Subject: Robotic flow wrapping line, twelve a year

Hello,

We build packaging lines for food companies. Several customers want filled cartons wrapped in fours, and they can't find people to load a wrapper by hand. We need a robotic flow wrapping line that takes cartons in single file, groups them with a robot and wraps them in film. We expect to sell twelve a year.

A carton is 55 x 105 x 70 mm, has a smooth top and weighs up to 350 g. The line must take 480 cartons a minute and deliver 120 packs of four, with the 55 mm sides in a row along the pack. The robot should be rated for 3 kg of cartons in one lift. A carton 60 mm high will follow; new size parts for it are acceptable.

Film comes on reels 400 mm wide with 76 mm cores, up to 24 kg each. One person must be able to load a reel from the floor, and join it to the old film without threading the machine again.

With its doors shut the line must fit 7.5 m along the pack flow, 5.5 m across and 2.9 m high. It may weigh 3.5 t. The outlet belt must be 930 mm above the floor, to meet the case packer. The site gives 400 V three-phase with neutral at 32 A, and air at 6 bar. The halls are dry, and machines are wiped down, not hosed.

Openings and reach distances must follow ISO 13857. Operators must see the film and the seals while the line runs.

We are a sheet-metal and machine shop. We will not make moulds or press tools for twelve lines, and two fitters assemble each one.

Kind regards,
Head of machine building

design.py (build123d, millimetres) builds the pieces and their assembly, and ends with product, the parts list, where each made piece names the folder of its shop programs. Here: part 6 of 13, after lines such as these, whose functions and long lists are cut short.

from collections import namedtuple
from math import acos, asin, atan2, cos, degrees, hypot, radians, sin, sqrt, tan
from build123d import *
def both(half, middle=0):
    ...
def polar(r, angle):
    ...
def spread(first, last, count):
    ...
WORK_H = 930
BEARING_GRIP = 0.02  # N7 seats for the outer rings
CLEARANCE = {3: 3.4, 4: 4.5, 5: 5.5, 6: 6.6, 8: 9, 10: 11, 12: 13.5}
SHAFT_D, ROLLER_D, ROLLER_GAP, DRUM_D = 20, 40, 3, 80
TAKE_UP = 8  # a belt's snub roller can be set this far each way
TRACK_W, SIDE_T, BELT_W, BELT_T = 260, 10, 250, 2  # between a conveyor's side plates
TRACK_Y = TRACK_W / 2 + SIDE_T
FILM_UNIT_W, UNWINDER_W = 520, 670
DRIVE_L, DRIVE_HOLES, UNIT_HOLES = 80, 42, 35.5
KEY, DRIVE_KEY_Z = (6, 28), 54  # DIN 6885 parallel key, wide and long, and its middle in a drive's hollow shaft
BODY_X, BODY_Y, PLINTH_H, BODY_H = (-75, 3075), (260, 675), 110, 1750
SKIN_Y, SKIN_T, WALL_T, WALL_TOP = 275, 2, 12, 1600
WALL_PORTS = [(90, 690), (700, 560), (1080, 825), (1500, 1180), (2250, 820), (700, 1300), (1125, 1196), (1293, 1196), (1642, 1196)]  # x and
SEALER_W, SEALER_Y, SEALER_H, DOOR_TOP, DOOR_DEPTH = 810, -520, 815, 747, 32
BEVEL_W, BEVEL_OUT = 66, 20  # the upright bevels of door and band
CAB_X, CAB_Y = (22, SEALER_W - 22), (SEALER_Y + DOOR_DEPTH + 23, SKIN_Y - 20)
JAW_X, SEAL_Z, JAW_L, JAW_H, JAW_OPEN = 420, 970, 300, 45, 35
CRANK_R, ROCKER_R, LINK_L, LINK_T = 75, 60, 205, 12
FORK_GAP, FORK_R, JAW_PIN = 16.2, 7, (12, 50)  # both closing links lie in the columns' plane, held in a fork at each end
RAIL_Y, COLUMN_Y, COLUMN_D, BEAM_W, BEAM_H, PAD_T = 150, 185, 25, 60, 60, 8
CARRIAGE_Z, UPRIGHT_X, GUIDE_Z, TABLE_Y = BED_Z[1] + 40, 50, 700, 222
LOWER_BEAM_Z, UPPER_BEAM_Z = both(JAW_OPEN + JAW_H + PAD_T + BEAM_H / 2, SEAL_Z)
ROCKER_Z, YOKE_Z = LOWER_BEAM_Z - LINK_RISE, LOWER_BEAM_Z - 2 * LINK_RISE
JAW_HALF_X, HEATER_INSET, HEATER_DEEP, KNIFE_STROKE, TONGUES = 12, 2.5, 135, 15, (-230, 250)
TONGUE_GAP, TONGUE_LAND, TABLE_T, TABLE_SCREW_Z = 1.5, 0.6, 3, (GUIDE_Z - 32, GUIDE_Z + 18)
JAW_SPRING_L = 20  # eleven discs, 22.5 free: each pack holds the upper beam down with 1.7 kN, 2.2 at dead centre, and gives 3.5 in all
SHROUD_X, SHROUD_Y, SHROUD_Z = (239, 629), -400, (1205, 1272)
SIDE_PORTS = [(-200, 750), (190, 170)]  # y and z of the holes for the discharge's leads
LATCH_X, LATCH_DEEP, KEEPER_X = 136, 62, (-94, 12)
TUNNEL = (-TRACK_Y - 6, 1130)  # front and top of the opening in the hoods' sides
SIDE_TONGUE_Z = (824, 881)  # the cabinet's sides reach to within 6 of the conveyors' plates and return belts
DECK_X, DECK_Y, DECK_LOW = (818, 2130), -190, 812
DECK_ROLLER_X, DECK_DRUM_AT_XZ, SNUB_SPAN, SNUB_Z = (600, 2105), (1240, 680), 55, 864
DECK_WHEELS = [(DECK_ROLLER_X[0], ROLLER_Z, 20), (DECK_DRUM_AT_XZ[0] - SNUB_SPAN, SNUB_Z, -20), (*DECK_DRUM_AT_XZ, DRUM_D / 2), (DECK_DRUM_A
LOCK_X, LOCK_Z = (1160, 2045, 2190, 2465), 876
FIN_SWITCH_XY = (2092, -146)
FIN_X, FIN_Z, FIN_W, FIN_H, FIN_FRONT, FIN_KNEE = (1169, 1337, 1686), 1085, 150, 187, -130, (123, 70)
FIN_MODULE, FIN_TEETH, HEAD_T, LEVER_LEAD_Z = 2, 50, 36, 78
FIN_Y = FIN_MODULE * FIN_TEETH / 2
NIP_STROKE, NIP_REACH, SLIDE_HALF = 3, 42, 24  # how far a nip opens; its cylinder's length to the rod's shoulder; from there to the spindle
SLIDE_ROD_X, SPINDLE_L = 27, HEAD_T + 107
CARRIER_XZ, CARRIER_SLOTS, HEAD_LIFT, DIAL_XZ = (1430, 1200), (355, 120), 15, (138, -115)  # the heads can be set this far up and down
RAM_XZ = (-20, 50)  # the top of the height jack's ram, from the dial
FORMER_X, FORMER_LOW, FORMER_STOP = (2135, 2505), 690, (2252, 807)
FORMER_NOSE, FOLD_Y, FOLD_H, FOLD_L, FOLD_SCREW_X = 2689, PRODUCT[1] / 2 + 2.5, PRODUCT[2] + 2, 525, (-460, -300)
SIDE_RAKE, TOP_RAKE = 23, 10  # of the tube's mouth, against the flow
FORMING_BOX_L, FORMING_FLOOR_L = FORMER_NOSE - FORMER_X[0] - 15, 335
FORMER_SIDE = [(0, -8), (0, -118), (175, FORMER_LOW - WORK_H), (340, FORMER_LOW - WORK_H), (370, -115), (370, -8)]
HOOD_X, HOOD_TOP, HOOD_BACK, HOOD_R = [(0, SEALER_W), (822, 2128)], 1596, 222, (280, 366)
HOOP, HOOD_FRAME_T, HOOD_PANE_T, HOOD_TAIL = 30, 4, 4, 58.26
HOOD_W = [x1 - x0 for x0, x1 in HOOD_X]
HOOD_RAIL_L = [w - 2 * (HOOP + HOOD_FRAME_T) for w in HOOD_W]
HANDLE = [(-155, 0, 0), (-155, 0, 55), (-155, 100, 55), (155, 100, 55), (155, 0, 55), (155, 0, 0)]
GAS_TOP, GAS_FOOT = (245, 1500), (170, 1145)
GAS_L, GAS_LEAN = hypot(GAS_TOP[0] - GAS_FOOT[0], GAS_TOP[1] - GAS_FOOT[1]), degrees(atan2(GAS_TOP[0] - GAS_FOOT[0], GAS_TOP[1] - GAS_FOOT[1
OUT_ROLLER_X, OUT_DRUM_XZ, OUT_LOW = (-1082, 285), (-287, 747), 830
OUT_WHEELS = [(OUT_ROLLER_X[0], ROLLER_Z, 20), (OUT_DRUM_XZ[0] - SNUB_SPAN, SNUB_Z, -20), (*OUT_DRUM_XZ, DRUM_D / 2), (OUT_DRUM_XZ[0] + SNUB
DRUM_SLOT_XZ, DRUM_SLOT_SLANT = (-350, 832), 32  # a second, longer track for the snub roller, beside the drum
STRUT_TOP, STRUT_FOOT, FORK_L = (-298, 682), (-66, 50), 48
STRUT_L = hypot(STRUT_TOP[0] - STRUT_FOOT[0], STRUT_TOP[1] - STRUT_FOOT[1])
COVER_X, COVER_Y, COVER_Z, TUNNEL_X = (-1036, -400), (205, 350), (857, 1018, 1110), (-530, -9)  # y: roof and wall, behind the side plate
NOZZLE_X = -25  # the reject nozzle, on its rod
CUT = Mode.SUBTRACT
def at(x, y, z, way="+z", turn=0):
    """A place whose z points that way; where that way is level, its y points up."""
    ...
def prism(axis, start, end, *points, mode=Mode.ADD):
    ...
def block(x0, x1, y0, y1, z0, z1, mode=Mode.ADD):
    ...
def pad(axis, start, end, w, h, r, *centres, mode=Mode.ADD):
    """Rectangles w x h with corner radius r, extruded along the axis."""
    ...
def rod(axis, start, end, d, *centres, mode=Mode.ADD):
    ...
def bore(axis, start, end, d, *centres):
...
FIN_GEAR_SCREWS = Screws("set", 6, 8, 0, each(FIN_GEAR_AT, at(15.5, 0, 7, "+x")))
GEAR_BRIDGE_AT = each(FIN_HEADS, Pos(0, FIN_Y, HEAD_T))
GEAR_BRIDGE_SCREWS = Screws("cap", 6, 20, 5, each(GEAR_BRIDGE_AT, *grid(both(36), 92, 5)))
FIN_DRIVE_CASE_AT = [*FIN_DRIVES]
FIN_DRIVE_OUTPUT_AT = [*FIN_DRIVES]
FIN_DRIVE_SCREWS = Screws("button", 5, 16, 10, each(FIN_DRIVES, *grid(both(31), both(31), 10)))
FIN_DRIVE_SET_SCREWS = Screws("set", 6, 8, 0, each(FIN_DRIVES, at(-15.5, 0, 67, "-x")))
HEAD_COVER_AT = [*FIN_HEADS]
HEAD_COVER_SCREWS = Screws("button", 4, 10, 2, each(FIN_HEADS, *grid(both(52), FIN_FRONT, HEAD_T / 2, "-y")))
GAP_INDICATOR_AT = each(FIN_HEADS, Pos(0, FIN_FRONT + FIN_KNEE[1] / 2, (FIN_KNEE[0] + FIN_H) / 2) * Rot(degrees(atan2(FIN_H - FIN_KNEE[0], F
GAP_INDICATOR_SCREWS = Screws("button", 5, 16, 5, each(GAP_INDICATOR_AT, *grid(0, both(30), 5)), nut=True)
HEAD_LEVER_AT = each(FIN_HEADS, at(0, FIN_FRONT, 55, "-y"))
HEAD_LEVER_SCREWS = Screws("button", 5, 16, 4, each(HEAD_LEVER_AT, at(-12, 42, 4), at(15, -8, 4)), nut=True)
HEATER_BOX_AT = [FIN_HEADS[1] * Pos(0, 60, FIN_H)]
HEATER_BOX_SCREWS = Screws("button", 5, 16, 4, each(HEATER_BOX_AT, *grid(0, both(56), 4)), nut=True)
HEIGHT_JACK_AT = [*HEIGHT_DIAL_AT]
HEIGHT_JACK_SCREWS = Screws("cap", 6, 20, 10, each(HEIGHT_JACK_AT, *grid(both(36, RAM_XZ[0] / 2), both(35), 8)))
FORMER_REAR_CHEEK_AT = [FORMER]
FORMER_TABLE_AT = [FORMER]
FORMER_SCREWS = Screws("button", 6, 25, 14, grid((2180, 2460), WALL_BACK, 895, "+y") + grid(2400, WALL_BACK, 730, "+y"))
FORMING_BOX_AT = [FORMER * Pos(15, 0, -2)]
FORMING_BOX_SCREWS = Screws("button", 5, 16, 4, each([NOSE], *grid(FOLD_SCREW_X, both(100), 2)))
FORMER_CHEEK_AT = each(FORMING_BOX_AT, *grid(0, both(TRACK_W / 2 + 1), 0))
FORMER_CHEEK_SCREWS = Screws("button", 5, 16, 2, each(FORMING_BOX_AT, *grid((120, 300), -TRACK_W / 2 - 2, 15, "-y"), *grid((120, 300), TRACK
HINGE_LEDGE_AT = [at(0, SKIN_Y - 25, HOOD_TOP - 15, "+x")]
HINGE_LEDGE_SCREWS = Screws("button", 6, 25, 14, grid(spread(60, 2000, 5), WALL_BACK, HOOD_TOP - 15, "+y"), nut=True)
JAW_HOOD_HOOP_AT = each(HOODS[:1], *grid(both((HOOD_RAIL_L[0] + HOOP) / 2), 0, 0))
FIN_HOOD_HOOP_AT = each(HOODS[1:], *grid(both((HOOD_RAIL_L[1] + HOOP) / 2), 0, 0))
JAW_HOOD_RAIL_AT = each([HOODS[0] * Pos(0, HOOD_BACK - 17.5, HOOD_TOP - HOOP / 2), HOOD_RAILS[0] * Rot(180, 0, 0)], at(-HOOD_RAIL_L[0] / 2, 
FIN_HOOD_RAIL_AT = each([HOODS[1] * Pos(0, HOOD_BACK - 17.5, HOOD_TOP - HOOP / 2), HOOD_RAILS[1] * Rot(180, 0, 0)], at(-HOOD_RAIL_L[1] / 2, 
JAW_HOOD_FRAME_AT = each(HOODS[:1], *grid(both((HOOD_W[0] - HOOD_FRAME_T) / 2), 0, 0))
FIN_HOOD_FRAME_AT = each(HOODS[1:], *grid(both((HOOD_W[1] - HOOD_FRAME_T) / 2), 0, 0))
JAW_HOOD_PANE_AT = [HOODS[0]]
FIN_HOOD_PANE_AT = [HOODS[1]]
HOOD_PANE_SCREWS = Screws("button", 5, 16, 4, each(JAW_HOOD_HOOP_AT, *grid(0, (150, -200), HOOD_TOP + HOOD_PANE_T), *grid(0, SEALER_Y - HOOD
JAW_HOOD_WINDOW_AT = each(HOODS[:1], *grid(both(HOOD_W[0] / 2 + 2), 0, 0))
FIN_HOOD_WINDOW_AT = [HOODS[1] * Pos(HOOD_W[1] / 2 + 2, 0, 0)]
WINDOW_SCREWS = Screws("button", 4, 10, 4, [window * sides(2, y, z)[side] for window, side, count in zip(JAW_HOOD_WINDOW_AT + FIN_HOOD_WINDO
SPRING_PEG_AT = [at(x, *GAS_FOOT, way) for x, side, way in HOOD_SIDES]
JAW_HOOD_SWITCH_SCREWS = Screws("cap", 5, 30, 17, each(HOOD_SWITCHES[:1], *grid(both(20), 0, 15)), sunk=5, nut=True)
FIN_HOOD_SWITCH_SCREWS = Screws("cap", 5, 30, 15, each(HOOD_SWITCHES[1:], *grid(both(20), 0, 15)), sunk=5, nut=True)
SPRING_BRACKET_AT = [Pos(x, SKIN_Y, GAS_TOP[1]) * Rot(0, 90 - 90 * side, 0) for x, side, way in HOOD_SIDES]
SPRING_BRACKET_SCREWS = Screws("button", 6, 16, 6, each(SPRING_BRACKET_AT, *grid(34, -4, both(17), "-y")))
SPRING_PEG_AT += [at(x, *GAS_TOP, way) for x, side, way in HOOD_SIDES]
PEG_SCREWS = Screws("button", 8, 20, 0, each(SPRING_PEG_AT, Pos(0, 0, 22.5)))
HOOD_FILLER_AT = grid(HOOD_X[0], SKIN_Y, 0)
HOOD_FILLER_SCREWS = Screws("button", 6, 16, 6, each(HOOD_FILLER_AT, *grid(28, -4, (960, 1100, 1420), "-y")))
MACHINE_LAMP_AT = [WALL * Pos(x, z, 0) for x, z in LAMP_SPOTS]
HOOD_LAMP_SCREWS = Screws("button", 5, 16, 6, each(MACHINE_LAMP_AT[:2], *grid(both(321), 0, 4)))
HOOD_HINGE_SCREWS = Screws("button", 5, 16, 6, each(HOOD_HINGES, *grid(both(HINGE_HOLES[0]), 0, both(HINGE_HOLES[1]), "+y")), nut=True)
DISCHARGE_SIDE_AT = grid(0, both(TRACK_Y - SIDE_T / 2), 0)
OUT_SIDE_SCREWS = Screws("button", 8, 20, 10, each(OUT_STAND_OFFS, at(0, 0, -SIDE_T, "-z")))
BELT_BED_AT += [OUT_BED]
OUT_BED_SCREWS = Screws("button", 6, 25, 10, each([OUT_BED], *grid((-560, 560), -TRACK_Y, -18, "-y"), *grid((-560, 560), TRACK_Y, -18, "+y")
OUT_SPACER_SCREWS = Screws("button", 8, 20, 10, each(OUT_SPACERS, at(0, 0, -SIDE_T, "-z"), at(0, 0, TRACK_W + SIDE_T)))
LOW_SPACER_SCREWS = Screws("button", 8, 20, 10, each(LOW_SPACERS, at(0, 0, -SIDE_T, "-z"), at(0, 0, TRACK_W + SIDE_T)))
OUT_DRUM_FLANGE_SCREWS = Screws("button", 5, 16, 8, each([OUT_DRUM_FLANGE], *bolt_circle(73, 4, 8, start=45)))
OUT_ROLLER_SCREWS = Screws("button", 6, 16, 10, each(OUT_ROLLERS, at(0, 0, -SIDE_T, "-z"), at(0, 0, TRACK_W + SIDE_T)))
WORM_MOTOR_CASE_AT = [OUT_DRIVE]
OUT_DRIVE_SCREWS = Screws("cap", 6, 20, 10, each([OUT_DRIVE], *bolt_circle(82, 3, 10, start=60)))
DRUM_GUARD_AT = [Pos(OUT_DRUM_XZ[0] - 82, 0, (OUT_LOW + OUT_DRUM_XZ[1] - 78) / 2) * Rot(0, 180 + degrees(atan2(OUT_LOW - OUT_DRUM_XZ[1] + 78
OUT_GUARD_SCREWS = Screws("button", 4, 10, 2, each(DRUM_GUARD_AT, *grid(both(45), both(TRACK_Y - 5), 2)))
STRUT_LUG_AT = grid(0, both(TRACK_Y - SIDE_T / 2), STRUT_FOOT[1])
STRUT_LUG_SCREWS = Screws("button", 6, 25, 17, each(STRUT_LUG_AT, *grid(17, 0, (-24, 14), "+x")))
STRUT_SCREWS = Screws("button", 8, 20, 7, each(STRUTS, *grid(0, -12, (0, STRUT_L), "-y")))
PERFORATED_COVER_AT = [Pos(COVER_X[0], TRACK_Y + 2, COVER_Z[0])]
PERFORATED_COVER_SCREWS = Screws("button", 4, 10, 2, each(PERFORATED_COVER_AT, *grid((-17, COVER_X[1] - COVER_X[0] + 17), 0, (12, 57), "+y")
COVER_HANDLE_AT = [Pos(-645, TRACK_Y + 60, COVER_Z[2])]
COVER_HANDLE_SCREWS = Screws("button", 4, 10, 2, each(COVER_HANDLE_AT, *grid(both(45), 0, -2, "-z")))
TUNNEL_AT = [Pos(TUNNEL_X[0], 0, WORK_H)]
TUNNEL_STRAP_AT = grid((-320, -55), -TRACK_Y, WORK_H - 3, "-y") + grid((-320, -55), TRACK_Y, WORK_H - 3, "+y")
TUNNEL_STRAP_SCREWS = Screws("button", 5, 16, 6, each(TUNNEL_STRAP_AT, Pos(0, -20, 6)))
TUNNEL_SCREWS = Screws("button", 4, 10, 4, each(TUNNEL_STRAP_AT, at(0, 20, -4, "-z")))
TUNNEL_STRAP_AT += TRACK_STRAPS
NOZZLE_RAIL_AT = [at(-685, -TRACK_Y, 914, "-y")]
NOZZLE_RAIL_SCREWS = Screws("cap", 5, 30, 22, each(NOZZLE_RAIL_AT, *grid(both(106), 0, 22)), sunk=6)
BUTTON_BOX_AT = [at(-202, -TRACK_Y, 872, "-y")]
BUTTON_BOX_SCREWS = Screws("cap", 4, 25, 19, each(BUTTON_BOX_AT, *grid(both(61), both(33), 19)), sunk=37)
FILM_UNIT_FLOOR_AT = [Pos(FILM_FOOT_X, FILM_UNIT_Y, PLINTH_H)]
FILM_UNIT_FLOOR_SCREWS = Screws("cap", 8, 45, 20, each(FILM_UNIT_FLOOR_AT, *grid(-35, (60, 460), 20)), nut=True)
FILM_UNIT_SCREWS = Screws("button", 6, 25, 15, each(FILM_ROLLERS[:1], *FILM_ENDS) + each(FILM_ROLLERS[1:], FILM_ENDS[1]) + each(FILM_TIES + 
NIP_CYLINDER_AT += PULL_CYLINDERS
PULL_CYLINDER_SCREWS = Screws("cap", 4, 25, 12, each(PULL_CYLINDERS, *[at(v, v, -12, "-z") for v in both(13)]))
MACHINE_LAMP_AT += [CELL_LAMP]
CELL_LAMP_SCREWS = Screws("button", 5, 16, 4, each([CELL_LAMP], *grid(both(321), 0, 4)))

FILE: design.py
def make_carriage_gusset():
    with BuildPart() as p:
        prism("y", -10, 10, (0, 0), (95, 0), (95, 30), (30, 210), (0, 210))
        tapped_holes(p.part, CARRIAGE_GUSSET_AT, CARRIAGE_SCREWS, BUSH_BLOCK_SCREWS)
    return p.part


def make_bush_block():
    with BuildPart() as p:
        prism("z", -30, 30, (-30, -30, 12), (UPRIGHT_X, -30), (UPRIGHT_X, 30), (-30, 30, 12))
        seat(at(0, 0, 30), 40, 60, 1)
        tapped_holes(p.part, BUSH_BLOCK_AT, BUSH_BLOCK_SCREWS)
    return p.part


def make_ball_bush():
    # bonded in with retaining compound
    with BuildPart() as p:
        sleeve(COLUMN_D + 0.04, 39.97, -56, 56)
    return p.part


def make_yoke():
    with BuildPart() as p:
        pad("z", -20, 20, BEAM_W, 2 * COLUMN_Y + 60, 12)
        link_fork(40)
        clearance_holes(p.part, YOKE_AT, YOKE_SCREWS)
    return p.part


def make_jaw_column(long=UPPER_BEAM_Z - BEAM_H / 2 - YOKE_Z - 20):
    with BuildPart() as p:
        rod("z", 0, long, COLUMN_D)
        tapped(10, 19, at(0, 0, long))
        tapped_holes(p.part, JAW_COLUMN_AT, YOKE_SCREWS)
    return p.part


def make_lower_beam():
    with BuildPart() as p:
        pad("z", *both(BEAM_H / 2), BEAM_W, 2 * COLUMN_Y + 60, 12)
        for y in both(COLUMN_Y):
            seat(at(0, y, BEAM_H / 2), 40, BEAM_H, 1)
        link_fork(BEAM_H)
        clearance_holes(p.part, LOWER_BEAM_AT, JAW_SCREWS)
    return p.part


def make_jaw_table(t=TABLE_T, leg=278, flange=35, sharp=True):
    # rides with the jaws and carries the packs across the gap; flanged from end to end, it stays clear of both belts
    with BuildPart() as p:
        start, end = TONGUES[0], TONGUES[1] - 12
        folded("x", start, end, t, (-TABLE_Y, -leg), (-TABLE_Y, 0), (TABLE_Y, 0), (TABLE_Y, -leg))
        for x, knee, foot in ((start, -60, UPRIGHT_X - 30), (end, 100, UPRIGHT_X + 20)):
            prism("y", *both(TABLE_Y + t), (x, -flange), (knee, -flange, 10), (foot, -leg), (x, -leg), mode=CUT)
        block(end, TONGUES[1], *both(100), 0, t)
        pad("z", 0, t, 84, 2 * TABLE_Y - 24, 6, mode=CUT)
        if sharp:
            prism("y", *both(100), (TONGUES[1], TONGUE_LAND), (TONGUES[1], t), (TONGUES[1] - (t - TONGUE_LAND) / tan(radians(20)), t), mode=CUT)
        pad("y", *both(TABLE_Y + t), 6.6, 13, 3.2, *[(UPRIGHT_X + 10, z - WORK_H - TONGUE_GAP) for z in TABLE_SCREW_Z], mode=CUT)  # the slots set the gap, on a feeler
    return p.part


def make_upper_beam():
    with BuildPart() as p:
        pad("z", *both(BEAM_H / 2), BEAM_W, 2 * COLUMN_Y + 60, 12)
        bore("z", *both(BEAM_H / 2), 20)
        bore("x", -BEAM_W / 2, 0, 9, (0, -12))  # reaches the knife's set screw
        bore("z", *both(BEAM_H / 2), 12.05, (0, -COLUMN_Y), (0, COLUMN_Y))
        clearance_holes(p.part, UPPER_BEAM_AT, JAW_SCREWS)
        tapped_holes(p.part, UPPER_BEAM_AT, KNIFE_CYLINDER_SCREWS)
    return p.part


def make_jaw_spring():
    with BuildPart() as p:
        sleeve(12.2, 25, 0, JAW_SPRING_L)
    return p.part


def make_spring_bolt(long=BEAM_H + JAW_SPRING_L):
    with BuildPart() as p:
        turned((0, -16), (10, -16), (10, 0), (11.98, 0), (11.98, long), (18, long), (18, long + 9), (0, long + 9))
        with BuildSketch(Plane.XY.offset(long + 9)):
            RegularPolygon(3, 6, major_radius=False)
        extrude(amount=-5, mode=CUT)
    return p.part


def make_insulating_pad():
    with BuildPart() as p:
        pad("z", 0, PAD_T, 50, JAW_L, 4)
        bore("z", 0, PAD_T, 20)
        clearance_holes(p.part, INSULATING_PAD_AT, JAW_SCREWS)
    return p.part


def make_knife_cylinder():
    with BuildPart() as p:
        pad("z", 0, 60, 54, 54, 7)
        rod("z", 60, 85, 14, (0, 0))
        bore("z", 0, 20, 16.1)
        bore("z", 20, 30 + KNIFE_STROKE, 40.1)
        clearance_holes(p.part, KNIFE_CYLINDER_AT, KNIFE_CYLINDER_SCREWS)
    return p.part


def make_knife_piston():
    with BuildPart() as p:
        rod("z", 20 + KNIFE_STROKE, 30 + KNIFE_STROKE, 40)
        rod("z", -52, 20 + KNIFE_STROKE, 16)
        rod("z", -52, -26, 18)
        block(-1, 1, -9, 9, -52, -32, mode=CUT)
        tapped_holes(p.part, KNIFE_PISTON_AT, KNIFE_SCREWS)
    return p.part


def make_knife(t=2, blade=270, high=38, sharp=True):
    with BuildPart() as p:
        prism("z", 0, t, (-blade / 2, 0), (blade / 2, 0), (blade / 2, high), (7, high, 2), (7, 78), (-7, 78), (-7, high, 2), (-blade / 2, high))
        with BuildSketch():  # teeth pierce the film
            with GridLocations(10, 0, round(blade / 10) - 1, 1):
                Rectangle(6, 6, rotation=45)
        extrude(amount=t, mode=CUT)
        if sharp:
            prism("x", -blade, blade, (0, 0), (t / tan(radians(20)), t), (0, t), mode=CUT)
    return p.part


def make_jaw_half(wide=21):
    # three ribs press the seal; the knife passes between two halves
    with BuildPart() as p:
        block(*both(wide / 2), *both(JAW_L / 2), 0, JAW_H)
        pad("z", 0, 1, 3.2, JAW_L, 0, (-4, 0), (4, 0), mode=CUT)
        for side in (-1, 1):
            bore("y", *sorted((side * (JAW_L / 2 - HEATER_DEEP), side * JAW_L / 2)), 10, (-HEATER_INSET, 13))
        tapped_holes(p.part, JAW_HALF_AT, JAW_SCREWS, HEATER_SET_SCREWS)
    return p.part


def make_cartridge_heater():
    # two in each half; their tips, with the thermocouples, lie 32 apart under the middle of the seal
    with BuildPart() as p:
        rod("z", 1 - HEATER_DEEP, 6, 9.96)
    return p.part


def make_link():
    with BuildPart() as p:
        pad("z", *both(LINK_T / 2), LINK_L + 26, 26, 12.5, (LINK_L / 2, 0))
        for x in (0, LINK_L):
            seat(at(x, 0, LINK_T / 2), 16, LINK_T)
    return p.part


def make_link_bush():
    with BuildPart() as p:
        sleeve(12.05, 16.03, *both(7.9))
    return p.part


def make_link_pin():
    with BuildPart() as p:
        turned((0, -13), (10, -13), (10, 0), (12, 0), (12, 16), (18, 16), (18, 21), (0, 21))
    return p.part


def make_jaw_pin():
    with BuildPart() as p:
        stepped(-JAW_PIN[1] / 2, (JAW_PIN[0], JAW_PIN[1] / 2), lead=1.2)
    return p.part


# ---------------------------------------------------------------- Sealer cabinet's skins and the jaw shroud


def make_cabinet_side():
    with BuildPart() as p:
        deep = SKIN_Y - CAB_Y[0] + 19
        prism("x", -1, 1, (0, 3), (deep - 11, 3), (deep - 11, PLINTH_H + 2), (deep, PLINTH_H + 2), (deep, SEALER_H - 2), (0, SEALER_H - 2))
        for half, top in zip((TRACK_Y + 3, TRACK_W / 2 - 2), SIDE_TONGUE_Z):
            pad("x", -1, 1, 2 * half, 100, 3, (20 - CAB_Y[0], top - 50))
        bore("x", -1, 1, 30, *[(y - CAB_Y[0] + 20, z) for y, z in SIDE_PORTS])
        clearance_holes(p.part, CABINET_SIDE_AT, CABINET_FRONT_SCREWS, CABINET_REAR_SCREWS, CABINET_LEAF_SCREWS, STRUT_LUG_SCREWS)
    return p.part


def make_cabinet_band(t=2):
    with BuildPart() as p:
        deep, low, edge = TUNNEL[0] - SEALER_Y, DOOR_TOP + 4 - SEALER_H, BEVEL_W + 3 * t
        folded("x", edge, SEALER_W - edge, t, (deep, 0), (-BEVEL_OUT, 0), (-BEVEL_OUT, low))
        folded("z", low, -3 * t, t, (0, 0), (BEVEL_W, -BEVEL_OUT), (SEALER_W - BEVEL_W, -BEVEL_OUT), (SEALER_W, 0))
        prism("z", -t, 0, (0, 0), (edge, 3 * t - BEVEL_OUT), (SEALER_W - edge, 3 * t - BEVEL_OUT), (SEALER_W, 0), (SEALER_W, deep), (0, deep))
        pad("z", -t, 0, SEALER_W - 90, 300, 15, (SEALER_W / 2, 400), mode=CUT)
        clearance_holes(p.part, CABINET_BAND_AT, CABINET_BAND_SCREWS, JAW_HOOD_SWITCH_SCREWS)
        tapped_holes(p.part, CABINET_BAND_AT, JAW_SHROUD_SCREWS)
    return p.part


def make_jaw_shroud(t=2):
    with BuildPart() as p:
        knee, top = (z - SEALER_H for z in SHROUD_Z)
        long = SHROUD_X[1] - SHROUD_X[0]
        folded("x", 1.5 * t, long - 1.5 * t, t, (160, top), (80, top), (0, knee), (0, 0), (40, 0))
        folded("z", 2.5 * t, knee - 2 * t, t, (-t, 100), (-t, 0), (long + t, 0), (long + t, 100))
        for x in (-t, long):
            prism("x", x, x + t, (2.5 * t, 0), (120, 0), (160, top - 100), (160, top), (80, top, 4), (2.5 * t, knee + t))
        clearance_holes(p.part, JAW_SHROUD_AT, JAW_SHROUD_SCREWS)
    return p.part


def make_cabinet_door(t=2):
    with BuildPart() as p:
        half, flat, high = SEALER_W / 2, SEALER_W / 2 - BEVEL_W, DOOR_TOP / 2 - 2
        folded("y", *both(high - 3 * t), t, (half, -DOOR_DEPTH), (half, 0), (flat, BEVEL_OUT), (-flat, BEVEL_OUT), (-half, 0), (-half, -DOOR_DEPTH))
        folded("x", *both(flat - 3 * t), t, (high, -DOOR_DEPTH), (high, BEVEL_OUT), (-high, BEVEL_OUT), (-high, -DOOR_DEPTH))
        for y in (-high, high - t):
            prism("y", y, y + t, (half, -DOOR_DEPTH), (half, -3 * t), (flat - 3 * t, BEVEL_OUT - 3 * t), (3 * t - flat, BEVEL_OUT - 3 * t), (-half, -3 * t), (-half, -DOOR_DEPTH))
        pad("z", 0, BEVEL_OUT, 26, 50, 2, (LATCH_X - SEALER_W / 2, -10), mode=CUT)
        tapped_holes(p.part, CABINET_DOOR_AT, CABINET_FLAP_SCREWS)
    return p.part


def make_door_latch():
    with BuildPart() as p:
        pad("z", -22, 0, 26.04, 50.04, 2)
        pad("z", 0, 5, 36, 62, 4)
        bore("z", -22, 5, 16.1)
    return p.part


def make_latch_barrel():
    # with its key; its tongue turns down behind the keeper
    with BuildPart() as p:
        turned((0, -LATCH_DEEP), (16, -LATCH_DEEP), (16, 5.1), (20, 5.1), (20, 7), (0, 7))
        pad("z", -LATCH_DEEP - 4, -LATCH_DEEP, 18, 33, 8, (0, -8))
        pad("y", -1, 1, 22, 30, 8, (0, 21))
    return p.part


def make_latch_keeper():
    with BuildPart() as p:
        prism("z", -3, 3, (KEEPER_X[0], -44), (KEEPER_X[1], -36, 5), (KEEPER_X[1], -11, 3), (KEEPER_X[0] + 40, -11), (KEEPER_X[0], 10))
    return p.part


# ---------------------------------------------------------------- Deck: the belt that carries the film tube under the fin heads


def make_deck_side():
    with BuildPart() as p:
        top, (x, z) = WORK_H - 2, DECK_DRUM_AT_XZ
        prism("y", *both(SIDE_T / 2), (580, top, 10), (580, 825, 10), (x - 120, 825), (x - 120, 530, 10), (x + 245, 530, 10), (x + 245, 825), (DECK_X[1] - 3, 825), (DECK_X[1] - 3, top))
        bore("y", *both(SIDE_T), 34, (x, z))
        pad("y", *both(SIDE_T), 2 * TAKE_UP + 7.5, 7.5, 3.6, (x + SNUB_SPAN, SNUB_Z), (x - SNUB_SPAN, SNUB_Z), mode=CUT)
        clearance_holes(p.part, DECK_SIDE_AT, DECK_SIDE_SCREWS, DECK_BED_SCREWS, DECK_ROLLER_SCREWS)
        tapped_holes(p.part, DECK_SIDE_AT, DECK_DRUM_FLANGE_SCREWS, DECK_DRUM_DRIVE_SCREWS, DECK_DRIVE_COVER_SCREWS, DECK_SHEET_SCREWS, SIDE_GUIDE_SCREWS)
    return p.part

def make_belt_bed(t=2, long=1320):
    with BuildPart() as p:
        folded("x", *both(long / 2), t, (TRACK_W / 2, -30), (TRACK_W / 2, 0), (-TRACK_W / 2, 0), (-TRACK_W / 2, -30))
        tapped_holes(p.part, BELT_BED_AT, DECK_BED_SCREWS, OUT_BED_SCREWS)
    return p.part


def make_deck_belt():
    with BuildPart() as p:
        belt("y", *both(BELT_W / 2), BELT_T, *DECK_WHEELS)
    return p.part


def make_deck_drive_cover(t=2, deep=42, half=120, bevel=28):
    with BuildPart() as p:
        folded("z", 2 * t, 250, t, (145, 0), (half, 0), (half, -deep), (-half, -deep), (-half, -1))
        folded("x", *both(half - 1.5 * t), t, (-1, -bevel), (-deep, 0), (-deep, 20))
        clearance_holes(p.part, DECK_DRIVE_COVER_AT, DECK_DRIVE_COVER_SCREWS)
    return p.part


def make_deck_fascia(t=2):
    with BuildPart() as p:
        folded("x", 0, DECK_X[1] - DECK_X[0], t, (-DECK_Y - BELT_W / 2 - 4, 0), (0, 0), (0, DECK_LOW - WORK_H), (25, DECK_LOW - WORK_H))
        bore("y", 0, t, 22.5, *[(x - DECK_X[0], LOCK_Z - WORK_H) for x in LOCK_X[:2]])
        bore("z", -t, 0, 11, (FIN_SWITCH_XY[0] - DECK_X[0], FIN_SWITCH_XY[1] - DECK_Y))
        clearance_holes(p.part, DECK_FASCIA_AT, DECK_SHEET_SCREWS, SIDE_GUIDE_SCREWS)
        tapped_holes(p.part, DECK_FASCIA_AT, FIN_HOOD_SWITCH_SCREWS)
    return p.part


def make_rear_deck_sheet():
    with BuildPart() as p:
        block(0, DECK_X[1] - DECK_X[0], 0, SKIN_Y - BELT_W / 2 - 9, -2, 0)
        clearance_holes(p.part, REAR_DECK_SHEET_AT, DECK_SHEET_SCREWS, SIDE_GUIDE_SCREWS)
    return p.part


def make_side_guide(t=2):
    with BuildPart() as p:
        folded("x", *both(520), t, (-22, 34), (-22, 0), (12, 0))
        clearance_holes(p.part, SIDE_GUIDE_AT, SIDE_GUIDE_SCREWS)
    return p.part


# ---------------------------------------------------------------- Fin sealer: three heads over the product, the middle one hot


def make_head_carrier():
    # with its four screws eased, it stands on the height jack's ram, which lifts it in their slots
    with BuildPart() as p:
        pad("z", 0, 20, 740, 300, 10)
        bore("z", 0, 20, 50, *[(x - CARRIER_XZ[0], z - CARRIER_XZ[1]) for x, z in WALL_PORTS])
        bore("z", 0, 20, 8, (150, 115), (255, 115))
        pad("z", 0, 20, 96, 2 * RAM_XZ[1], 6, (DIAL_XZ[0] + RAM_XZ[0] / 2, DIAL_XZ[1]), mode=CUT)
        pad("z", 0, 20, 11, 11 + 2 * HEAD_LIFT, 5, *[(x, z) for x in both(CARRIER_SLOTS[0]) for z in both(CARRIER_SLOTS[1])], mode=CUT)
        clearance_holes(p.part, HEAD_CARRIER_AT, HEAD_PLATE_SCREWS)
    return p.part


def make_head_plate():
    with BuildPart() as p:
        block(*both(FIN_W / 2 - 2), FIN_FRONT + 2, SKIN_Y - 20, 0, HEAD_T)
        pad("z", 0, HEAD_T, 78, NIP_REACH + 2 * SLIDE_HALF + 2, 8.5, (0, 1 - FIN_Y - NIP_REACH / 2), mode=CUT)
        pad("z", 0, HEAD_T, 24, 20, 5.5, (0, FIN_FRONT), mode=CUT)  # room for the heads of the cylinder's screws
        bore("y", FIN_FRONT, FIN_FRONT + 3 + SPINDLE_L, 14.98, *[(x, HEAD_T / 2) for x in both(SLIDE_ROD_X)])
        bore("z", 0, HEAD_T, 27, (0, FIN_Y))
        seat(at(0, FIN_Y, HEAD_T), 32 - BEARING_GRIP, HEAD_T - 4)
        clearance_holes(p.part, HEAD_PLATE_AT, FIN_CYLINDER_SCREWS)
        tapped_holes(p.part, HEAD_PLATE_AT, HEAD_PLATE_SCREWS, FIN_HEATER_SCREWS, GEAR_BRIDGE_SCREWS, HEAD_COVER_SCREWS)
    return p.part


def make_spindle_slide():
    # carries the front spindle: air presses the wheels together; the head's lever, or a stop, parts them, with the gears still in mesh
    with BuildPart() as p:
        pad("z", 1, HEAD_T, 76, 2 * SLIDE_HALF, 5)
        bore("y", *both(SLIDE_HALF), 15.05, *[(x, HEAD_T / 2) for x in both(SLIDE_ROD_X)])
        bore("z", 0, HEAD_T, 27)
        seat(at(0, 0, HEAD_T), 32 - BEARING_GRIP, HEAD_T - 4)
        bore("y", -SLIDE_HALF, 0, 6, (0, HEAD_T / 2))
    return p.part


def make_nip_cylinder():
    # with the nip shut, 1 of its stroke is left for wear
    with BuildPart() as p:
        pad("z", 0, 34, 34, 34, 3)
        bore("z", 15 - NIP_STROKE, 24, 25.1)
        bore("z", 24, 34, 10.1)
        tapped_holes(p.part, NIP_CYLINDER_AT, FIN_CYLINDER_SCREWS, PULL_CYLINDER_SCREWS)
    return p.part


def make_nip_piston():
    with BuildPart() as p:
        turned((0, 15), (25, 15), (25, 23), (10, 23), (10, NIP_REACH), (6, NIP_REACH), (6, NIP_REACH + 8), (0, NIP_REACH + 8))
    return p.part


def make_fin_spindle():
    # two more in each head are the guide rods of its slide
    with BuildPart() as p:
        stepped(-80, (15, SPINDLE_L - 80))
    return p.part


def make_fin_drive_spindle():
    with BuildPart() as p:
        stepped(-80, (15, HEAD_T + 114))
    return p.part


def make_fin_heater():
    # its coil lies 2 above the hot wheels' rims; the slotted shoe warms the fin on its way to them
    with BuildPart() as p:
        pad("z", -56, 0, 140, 220, 25)
        bore("z", -56, 0, 42, (0, -FIN_Y), (0, FIN_Y))
        block(68, 190, *both(16), -78, -44)
        prism("z", -78, -60, (68, -0.5), (165, -0.5), (190, -5), (190, 5), (165, 0.5), (68, 0.5), mode=CUT)
        clearance_holes(p.part, FIN_HEATER_AT, FIN_HEATER_SCREWS)
    return p.part


def make_fin_wheel():
    # bare steel, pressed by air on two plies of film; 48 of thin stainless spindle keep the hot pair's heat from the bearings
    with BuildPart() as p:
        rim = 2 * FIN_Y - 0.06
        turned((14.97, -80), (rim - 1, -80), (rim, -79.5), (rim, -58), (30, -58), (30, -44), (16, -44), (14.97, -44.5))
    return p.part


def make_fin_gear(toothed=True, backlash=0.16):
    with BuildPart() as p:
        tip = 2 * (FIN_Y + FIN_MODULE)
        turned((15.03, 0), (20, 0), (20, 1), (31, 1), (31, 13), (tip, 13), (tip, 27), (16, 27), (15.03, 26.5))
        if toothed:
            radii = [FIN_Y + FIN_MODULE * k for k in (-1.25, -0.6, 0, 0.55, 1.1)]
            involute = [degrees(tan(a) - a) for r in radii for a in [acos(FIN_Y * cos(radians(20)) / r)]]
            flank = [polar(r, 90 / FIN_TEETH + degrees(backlash / 2 / FIN_Y) + turn - involute[2]) for r, turn in zip(radii, involute)]
            with BuildSketch(Plane.XY.offset(13)):
                with PolarLocations(0, FIN_TEETH, 180 / FIN_TEETH):
                    Polygon(*[(x, -y) for x, y in flank], *flank[::-1], align=None)
            extrude(amount=14, mode=CUT)
        tapped_holes(p.part, FIN_GEAR_AT, FIN_GEAR_SCREWS)
    return p.part


def make_gear_bridge(t=5, high=40):
    with BuildPart() as p:
        folded("x", *both(45), t, (-42, high - t), (62, high - t, 5), (62, 0, 5), (105, 0))
        bore("z", 0, high, 27)
        clearance_holes(p.part, GEAR_BRIDGE_AT, GEAR_BRIDGE_SCREWS)
        tapped_holes(p.part, GEAR_BRIDGE_AT, FIN_DRIVE_SCREWS)
    return p.part


def make_fin_drive_case():
    with BuildPart() as p:
        angle_drive(76, 62, 60, 60, 170, 25.2)
        clearance_holes(p.part, FIN_DRIVE_CASE_AT, FIN_DRIVE_SCREWS)
    return p.part


def make_fin_drive_output():
    with BuildPart() as p:
        hollow_output(15, 60)
        tapped_holes(p.part, FIN_DRIVE_OUTPUT_AT, FIN_DRIVE_SET_SCREWS)
    return p.part


def make_head_cover(t=2):
    with BuildPart() as p:
        folded("x", *both(FIN_W / 2 - t), t, (SKIN_Y - 24, FIN_H), (FIN_FRONT + FIN_KNEE[1], FIN_H), (FIN_FRONT, FIN_KNEE[0]), (FIN_FRONT, -3))
        bore("y", FIN_FRONT, FIN_FRONT + t, 11, (0, LEVER_LEAD_Z))
        clearance_holes(p.part, HEAD_COVER_AT, HEAD_COVER_SCREWS)
        tapped_holes(p.part, HEAD_COVER_AT, GAP_INDICATOR_SCREWS, HEAD_LEVER_SCREWS, HEATER_BOX_SCREWS)
    return p.part


def make_head_cheek():
    with BuildPart() as p:
        prism("x", -1, 1, (SKIN_Y - 24, FIN_H), (FIN_FRONT + FIN_KNEE[1], FIN_H, 4), (FIN_FRONT, FIN_KNEE[0], 4), (FIN_FRONT, -3), (SKIN_Y - 24, -3))
    return p.part


def make_gap_indicator():
    with BuildPart() as p:
        pad("z", 0, 5, 48, 74, 4)
        pad("z", 5, 18, 44, 44, 6)
        clearance_holes(p.part, GAP_INDICATOR_AT, GAP_INDICATOR_SCREWS)
    return p.part


def make_head_lever():
    with BuildPart() as p:
        pad("z", 0, 4, 44, 100, 5)
        rod("z", 4, 24, 26, (0, -28), (0, 14))
        prism("z", 14, 22, (-4, 17), (4, 11), (36, 46), (28, 53))
        clearance_holes(p.part, HEAD_LEVER_AT, HEAD_LEVER_SCREWS)
    return p.part


def make_heater_box():
    with BuildPart() as p:
        pad("z", 0, 4, 100, 130, 5)
        pad("z", 4, 70, 120, 90, 12)
        clearance_holes(p.part, HEATER_BOX_AT, HEATER_BOX_SCREWS)
    return p.part


def make_regulator_knob():
    # two set the air that presses the hot and the cold fin wheels, two that of knife and reject nozzle
    with BuildPart() as p:
        turned((0, -10), (8, -10), (8, 0), (30, 0), (30, 60), (44, 60), (44, 90, 5), (0, 90))
    return p.part


def make_height_dial():
    with BuildPart() as p:
        turned((0, 6), (12, 6), (12, 370), (76, 370), (76, 400, 3), (0, 400))
    return p.part


def make_height_jack():
    # its tube carries the dial's spindle right up to the knob
    with BuildPart() as p:
        x, top = RAM_XZ
        pad("z", 0, 8, 88, 82, 5, (x / 2, 0))
        pad("z", 8, 44, 52, 44, 6, (x / 2, 0))
        rod("z", 44, 369.8, 26)
        rod("y", 22, top - 8, 14, (x, 22))
        pad("y", top - 8, top, 30, 32, 4, (x, 18))
        bore("z", 5.8, 370, 12.1)
        clearance_holes(p.part, HEIGHT_JACK_AT, HEIGHT_JACK_SCREWS)
    return p.part


# ---------------------------------------------------------------- Former: folds the film, which comes from below, round the product


def make_former_rear_cheek():
    with BuildPart() as p:
        prism("y", SKIN_Y - 6, SKIN_Y, *FORMER_SIDE)
        bore("y", 0, SKIN_Y, 50, (WALL_PORTS[4][0] - FORMER_X[0], WALL_PORTS[4][1] - WORK_H))
        tapped_holes(p.part, FORMER_REAR_CHEEK_AT, FORMER_SCREWS)
    return p.part


def make_former_front_cheek():
    with BuildPart() as p:
        prism("y", DECK_Y, DECK_Y + 3, *FORMER_SIDE)
        bore("y", DECK_Y, 0, 22.5, *[(x - FORMER_X[0], LOCK_Z - WORK_H) for x in LOCK_X[2:]])
        bore("y", DECK_Y, 0, 22.5, (FORMER_STOP[0] - FORMER_X[0], FORMER_STOP[1] - WORK_H))
    return p.part


def make_former_belly(t=2):
    with BuildPart() as p:
        folded("y", DECK_Y + 3, SKIN_Y - 6, t, (0, -60), *FORMER_SIDE[1:3], (230, FORMER_LOW - WORK_H))
    return p.part


def make_former_table():
    with BuildPart() as p:
        block(0, FORMER_X[1] - FORMER_X[0], DECK_Y, SKIN_Y, -8, -2)
        tapped_holes(p.part, FORMER_TABLE_AT, FORMING_BOX_SCREWS)
    return p.part


def make_forming_box(t=2, high=26, long=FORMING_BOX_L, floor=FORMING_FLOOR_L):
    # the middle of the film comes over its rounded nose
    with BuildPart() as p:
        folded("x", 0, floor, t, (-TRACK_W / 2, high), (-TRACK_W / 2, 0), (TRACK_W / 2, 0), (TRACK_W / 2, high))
        folded("y", *both(FOLD_Y - 1), t, (long - polar(22, 62)[0], t - polar(22, 62)[1]), (long, t, 3), (floor, t))
        clearance_holes(p.part, FORMING_BOX_AT, FORMING_BOX_SCREWS)
        tapped_holes(p.part, FORMING_BOX_AT, FORMER_CHEEK_SCREWS)
    return p.part


def make_former_cheek(long=FORMING_BOX_L, floor=FORMING_FLOOR_L):
    # reaches over a wing, and keeps the film's edge down
    with BuildPart() as p:
        prism("y", -1, 1, (88, 4, 3), (floor, 4, 3), (floor, 62, 5), (floor + 130, 8), (long, 8, 3), (long, 18, 3), (152, 170, 10))
        clearance_holes(p.part, FORMER_CHEEK_AT, FORMER_CHEEK_SCREWS)
    return p.part


def make_folding_plate(t=2):
    # a size part, with all edges rounded and polished: the film's side runs up the wing, turns in over the raked wall
    # and the top lip, and stands up between the two lips as the fin
    with BuildPart() as p:
        foot, head, heel, tip = collar()
        edge = Plane(foot, (0, 1, 0), head - foot)
        wing = Plane(foot, head - foot, (head - foot).cross(tip - foot))
        rake, bend_end = (head - foot).length, head.X - 40
        heel, tip, out = wing.to_local_coords(heel), wing.to_local_coords(tip), edge.to_local_coords(foot + wing.y_dir * 14)
        low, high = (edge.from_local_coords((0, 10, s)) for s in (3, rake - 6))
        folded("x", -FOLD_L, bend_end, t, (1.5, FOLD_H), (FOLD_Y, FOLD_H), (FOLD_Y, 0), (114, 0))
        prism("z", FOLD_H - 0.1, FOLD_H + t, (bend_end, FOLD_Y - 7), (bend_end - (FOLD_Y - 7) / tan(radians(TOP_RAKE)), 0), (bend_end, 0), mode=CUT)
        prism("y", FOLD_Y, FOLD_Y + t, (bend_end, 8), (-120, 8), (-16, -20, 4), (low.X, low.Z), (high.X, high.Z), (bend_end, high.Z))
        folded(edge, 3, rake - 6, t, (0, 14), (0, 0), (out.X, out.Y))
        prism(wing, 0, t, (tip.X * 10 / tip.Y, 10), (rake + (heel.X - rake) * 10 / heel.Y, 10), (rake + (heel.X - rake) * 1.15, heel.Y * 1.15, 4), (tip.X * 1.05, tip.Y * 1.05, 4))
        pad("z", 0, t, 6, 12, 2.9, *[(x, 100) for x in FOLD_SCREW_X], mode=CUT)  # the slots set how tight the tube is
    return p.part


def make_front_folding_plate():
    rear = make_folding_plate()
    with BuildPart() as p:
        mirror(rear, Plane.XZ)
    return p.part


# ---------------------------------------------------------------- Hoods


def make_hinge_ledge():
    with BuildPart() as p:
        box_tube(50, 30, 3, HOOD_X[1][1])
        tapped_holes(p.part, HINGE_LEDGE_AT, HINGE_LEDGE_SCREWS, HOOD_HINGE_SCREWS)
    return p.part


def make_jaw_hood_hoop():
    with BuildPart() as p:
        bent(hoop(0), HOOD_R[0] - HOOP / 2, HOOP, 2, square=True)
        tapped_holes(p.part, JAW_HOOD_HOOP_AT, HOOD_PANE_SCREWS)
    return p.part


def make_fin_hood_hoop():
    with BuildPart() as p:
        bent(hoop(1), HOOD_R[1] - HOOP / 2, HOOP, 2, square=True)
        tapped_holes(p.part, FIN_HOOD_HOOP_AT, HOOD_PANE_SCREWS)
    return p.part


def make_jaw_hood_rail():
    with BuildPart() as p:
        box_tube(HOOP, HOOP, 2, HOOD_RAIL_L[0])
        tapped_holes(p.part, JAW_HOOD_RAIL_AT, HOOD_HINGE_SCREWS)
    return p.part


def make_fin_hood_rail():
    with BuildPart() as p:
        box_tube(HOOP, HOOP, 2, HOOD_RAIL_L[1])
        tapped_holes(p.part, FIN_HOOD_RAIL_AT, HOOD_HINGE_SCREWS)
    return p.part


def make_jaw_hood_frame():
    with BuildPart() as p:
        prism("x", *both(HOOD_FRAME_T / 2), *hood_side(0, 0))
        prism("x", *both(HOOD_FRAME_T / 2), *hood_side(0, HOOP), mode=CUT)
        bore("x", *both(HOOD_FRAME_T), 12.1, GAS_FOOT)
        tapped_holes(p.part, JAW_HOOD_FRAME_AT, WINDOW_SCREWS)
    return p.part


def make_fin_hood_frame():
    with BuildPart() as p:
        prism("x", *both(HOOD_FRAME_T / 2), *hood_side(1, 0))
        prism("x", *both(HOOD_FRAME_T / 2), *hood_side(1, HOOP), mode=CUT)
        bore("x", *both(HOOD_FRAME_T), 12.1, GAS_FOOT)
        tapped_holes(p.part, FIN_HOOD_FRAME_AT, WINDOW_SCREWS)
    return p.part


def make_hood_handle():
    with BuildPart() as p:
        bent(HANDLE, 28, 16)
    return p.part


def make_jaw_hood_pane():
    with BuildPart() as p:
        top, corner, end = hood_line(0, -HOOD_PANE_T)
        folded("x", *both(HOOD_W[0] / 2 - 6), HOOD_PANE_T, (top[0] - 34, top[1]), (*corner[:2], HOOD_R[0]), (end[0], end[1] + HOOP))
        clearance_holes(p.part, JAW_HOOD_PANE_AT, HOOD_PANE_SCREWS)
    return p.part


def make_fin_hood_pane():
    with BuildPart() as p:
        top, corner, end = hood_line(1, -HOOD_PANE_T)
        folded("x", *both(HOOD_W[1] / 2 - 6), HOOD_PANE_T, (top[0] - 34, top[1]), (*corner[:2], HOOD_R[1]), (end[0] - 20, end[1] + 20))
        clearance_holes(p.part, FIN_HOOD_PANE_AT, HOOD_PANE_SCREWS)
    return p.part


def make_jaw_hood_window():
    with BuildPart() as p:
        prism("x", -2, 2, *hood_side(0, 10))
        bore("x", -2, 2, 24, GAS_FOOT)
        clearance_holes(p.part, JAW_HOOD_WINDOW_AT, WINDOW_SCREWS)
    return p.part


def make_fin_hood_window():
    with BuildPart() as p:
        prism("x", -2, 2, *hood_side(1, 10))
        bore("x", -2, 2, 24, GAS_FOOT)
        clearance_holes(p.part, FIN_HOOD_WINDOW_AT, WINDOW_SCREWS)
    return p.part


def make_spring_peg():
    # passes through its plate, and is welded all round behind it; a screw's head keeps the eye on
    with BuildPart() as p:
        stepped(-7, (12, 22.5))
        tapped_holes(p.part, SPRING_PEG_AT, PEG_SCREWS)
    return p.part


def make_spring_bracket(t=4):
    with BuildPart() as p:
        folded("z", -26, 26, t, (45, 0), (-t, 0, 5), (-t, -44))
        bore("x", -t, 0, 12.1, (GAS_TOP[0] - SKIN_Y, 0))
        clearance_holes(p.part, SPRING_BRACKET_AT, SPRING_BRACKET_SCREWS)
    return p.part


def make_gas_spring():
    with BuildPart() as p:
        rod("x", -11, 11, 20, (0, 0), (0, -GAS_L))
        rod("z", 7 - GAS_L, -7, 8)
        rod("z", -230, -22, 18)
        bore("x", -11, 11, 12.1, (0, 0), (0, -GAS_L))
    return p.part


def make_hood_filler(t=4, top=GAS_TOP[1] - 30):
    # one closes the jaw hood's side behind the discharge tunnel, one behind the deck
    with BuildPart() as p:
        folded("z", SEALER_H + 1, top, t, (44, 0), (0, 0), (0, TRACK_Y + 5 - SKIN_Y))
        block(0, t, -SKIN_Y, HOOD_BACK + 5 - SKIN_Y, TUNNEL[1] - 5, top, mode=CUT)
        clearance_holes(p.part, HOOD_FILLER_AT, HOOD_FILLER_SCREWS)
    return p.part


def make_machine_lamp():
    with BuildPart() as p:
        pad("z", 0, 4, 660, 26, 4)
        pad("z", 4, 22, 620, 26, 8)
        clearance_holes(p.part, MACHINE_LAMP_AT, HOOD_LAMP_SCREWS, CELL_LAMP_SCREWS)
    return p.part


# ---------------------------------------------------------------- Discharge: an overhung belt on two struts


def make_discharge_side():
    with BuildPart() as p:
        (x, z), top = OUT_DRUM_XZ, WORK_H - 3
        prism("y", *both(SIDE_T / 2), (-1108, top, 6), (-1052, OUT_LOW, 6), (x - 132, OUT_LOW, 6), (x - 32, z - 78, 14), (x + 28, z - 78, 14), (x + 116, OUT_LOW, 6), (300, OUT_LOW, 6), (300, top, 6))
        bore("y", *both(SIDE_T), 34, (x, z))
        pad("y", *both(SIDE_T), 2 * TAKE_UP + 7.5, 7.5, 3.6, (x - SNUB_SPAN, SNUB_Z), mode=CUT)
        with BuildSketch(Plane.XZ):
            with Locations(DRUM_SLOT_XZ):
                SlotOverall(86, 7.5, DRUM_SLOT_SLANT)
        extrude(amount=SIDE_T, both=True, mode=CUT)
        clearance_holes(p.part, DISCHARGE_SIDE_AT, OUT_SIDE_SCREWS, OUT_BED_SCREWS, OUT_SPACER_SCREWS, LOW_SPACER_SCREWS, OUT_ROLLER_SCREWS)
        tapped_holes(p.part, DISCHARGE_SIDE_AT, OUT_DRUM_FLANGE_SCREWS, OUT_DRIVE_SCREWS, OUT_GUARD_SCREWS, STRUT_SCREWS, PERFORATED_COVER_SCREWS, TUNNEL_STRAP_SCREWS, NOZZLE_RAIL_SCREWS, BUTTON_BOX_SCREWS)
    return p.part


def make_worm_motor_case():
    with BuildPart() as p:
        rod("z", 0, 10, 96)
        rod("z", 10, DRIVE_L, 68)
        rod("x", 0, 66, 56, (0, 62))
        rod("x", 66, 215, 104, (0, 70))
        with BuildSketch(Plane((80, 0, 70), z_dir=(1, 0, 0))):
            with PolarLocations(54, 20):
                Rectangle(10, 4)
        extrude(amount=135)
        rod("x", 215, 275, 120, (0, 70))
        fillet(p.edges().sort_by(Axis.X)[-1], 12)
        block(100, 175, -88, -45, 38, 102)
        bore("z", 0, 100, 30.2)
        bore("z", DRIVE_L, 100, 44)
        clearance_holes(p.part, WORM_MOTOR_CASE_AT, OUT_DRIVE_SCREWS)
    return p.part

def make_worm_motor_output():
    with BuildPart() as p:
        sleeve(SHAFT_D - 0.03, 30, 1, DRIVE_L)
        keyway(SHAFT_D, KEY, 0, DRIVE_L)
    return p.part


def make_discharge_belt():
    with BuildPart() as p:
        belt("y", *both(BELT_W / 2), BELT_T, *OUT_WHEELS)
    return p.part


def make_drum_guard(t=2):
    with BuildPart() as p:
        block(-75, 75, *both(TRACK_Y), 0, t)
        clearance_holes(p.part, DRUM_GUARD_AT, OUT_GUARD_SCREWS)
    return p.part


def make_strut_lug():
    with BuildPart() as p:
        prism("y", *both(SIDE_T / 2), (0, -38), (0, 28), (STRUT_FOOT[0] - 13, 13, 11), (STRUT_FOOT[0] - 13, -13, 11), (-30, -38, 10))
        tapped_holes(p.part, STRUT_LUG_AT, STRUT_LUG_SCREWS, STRUT_SCREWS)
    return p.part


def make_strut():
    with BuildPart() as p:
        stepped(FORK_L, (28, STRUT_L - FORK_L), lead=1)
        tapped(12, 24, at(0, 0, FORK_L, "-z"), at(0, 0, STRUT_L - FORK_L))
    return p.part


def make_strut_fork():
    with BuildPart() as p:
        prism("y", -12, 12, (-12, 0), (12, 0), (12, FORK_L + 12, 10), (-12, FORK_L + 12, 10))
        block(-12, 12, *both(SIDE_T / 2), 14, 70, mode=CUT)
        rod("z", -18, 0, 12)
        bore("y", -12, 12, CLEARANCE[8], (0, FORK_L))
    return p.part


def make_perforated_cover(t=2, tab=28):
    # the reject hood, open toward the belt and below: the nozzle's air leaves by the holes, and the pack drops behind the conveyor
    with BuildPart() as p:
        long, knee, top = COVER_X[1] - COVER_X[0], COVER_Z[1] - COVER_Z[0], COVER_Z[2] - COVER_Z[0]
        roof, wall = COVER_Y
        folded("x", 2.5 * t, long - 2.5 * t, t, (wall, 0), (wall, knee), (roof, top), (3 * t, top))
        folded("z", 0, knee - 2 * t, t, (long + tab, 0), (long, 0), (long, wall), (0, wall), (0, 0), (-tab, 0))
        block(-tab, long + tab, -t, 3 * t, 68, knee, mode=CUT)
        for x in (0, long - t):
            prism("x", x, x + t, (3 * t, knee - 10), (wall - 3 * t, knee - 10), (wall - 3 * t, knee + t), (roof, top, 4), (3 * t, top, 4))
        pad("y", wall - t, wall, 8, 8, 0, *[(x, z) for x in spread(20, long - 20, 41) for z in spread(72, 147, 6)], mode=CUT)
        with BuildSketch(Plane((0, (roof + wall) / 2, (knee + top) / 2), (1, 0, 0), (0, top - knee, wall - roof))):
            with Locations(*[(x, 0) for x in spread(24, long - 24, 36)]):
                Rectangle(6, 146)
        extrude(amount=-t, mode=CUT)
        clearance_holes(p.part, PERFORATED_COVER_AT, PERFORATED_COVER_SCREWS, COVER_HANDLE_SCREWS)
    return p.part


def make_cover_handle():
    with BuildPart() as p:
        prism("y", -8, 8, (-52, 0), (-38, 0), (-38, 36, 5), (38, 36, 5), (38, 0), (52, 0), (52, 46, 12), (-52, 46, 12))
        tapped_holes(p.part, COVER_HANDLE_AT, COVER_HANDLE_SCREWS)
    return p.part


def make_tunnel(t=4, clear=115):
    # its mouth lies over 850 from the jaws; its upturned end closes the jaw hood's notch above it
    with BuildPart() as p:
        long, high = TUNNEL_X[1] - TUNNEL_X[0], clear + t
        folded("x", 0, long - 2 * t, t, (TRACK_Y, -3), (TRACK_Y, high, 8), (-TRACK_Y, high, 8), (-TRACK_Y, -3))
        folded("y", *both(TRACK_Y - 13), t, (long - 3 * t, high - t), (long, high - t), (long, TUNNEL[1] - 12 - WORK_H))
        clearance_holes(p.part, TUNNEL_AT, TUNNEL_SCREWS)
    return p.part


def make_tunnel_strap():
    # two more prop the infeed track's overhang
    with BuildPart() as p:
        pad("z", 0, 6, 20, 70, 9)
        clearance_holes(p.part, TUNNEL_STRAP_AT, TUNNEL_STRAP_SCREWS)
        tapped_holes(p.part, TUNNEL_STRAP_AT, TUNNEL_SCREWS)
    return p.part


def make_nozzle_rail():
    with BuildPart() as p:
        rod("x", *both(120), 12, (0, 22))
        pad("z", 0, 28, 16, 14, 2, (-106, 0), (106, 0))
        block(*both(11, NOZZLE_X), -16, 56, 10, 34)
        rod("z", -14, 44, 26, (NOZZLE_X, 60))
        bore("z", -14, 44, 4, (NOZZLE_X, 60))
        clearance_holes(p.part, NOZZLE_RAIL_AT, NOZZLE_RAIL_SCREWS)
    return p.part


def make_button_box():
    with BuildPart() as p:
        pad("z", 0, 56, 140, 84, 7)
        bore("z", 0, 6, 20, (-28, -6))
        bore("z", 6, 56, 22, (-18, 0))
        bore("z", 26, 56, 22, (36, 0))
        bore("x", -18, 70, 15, (0, 27))
        clearance_holes(p.part, BUTTON_BOX_AT, BUTTON_BOX_SCREWS)
    return p.part


# ---------------------------------------------------------------- Film unit: pulls the web from under the cell and sends it up to the former


def make_film_unit_floor():
    with BuildPart() as p:
        block(-80, 80, 0, FILM_UNIT_W, 0, 20)
        clearance_holes(p.part, FILM_UNIT_FLOOR_AT, FILM_UNIT_FLOOR_SCREWS)
        tapped_holes(p.part, FILM_UNIT_FLOOR_AT, FILM_UNIT_SCREWS)
    return p.part
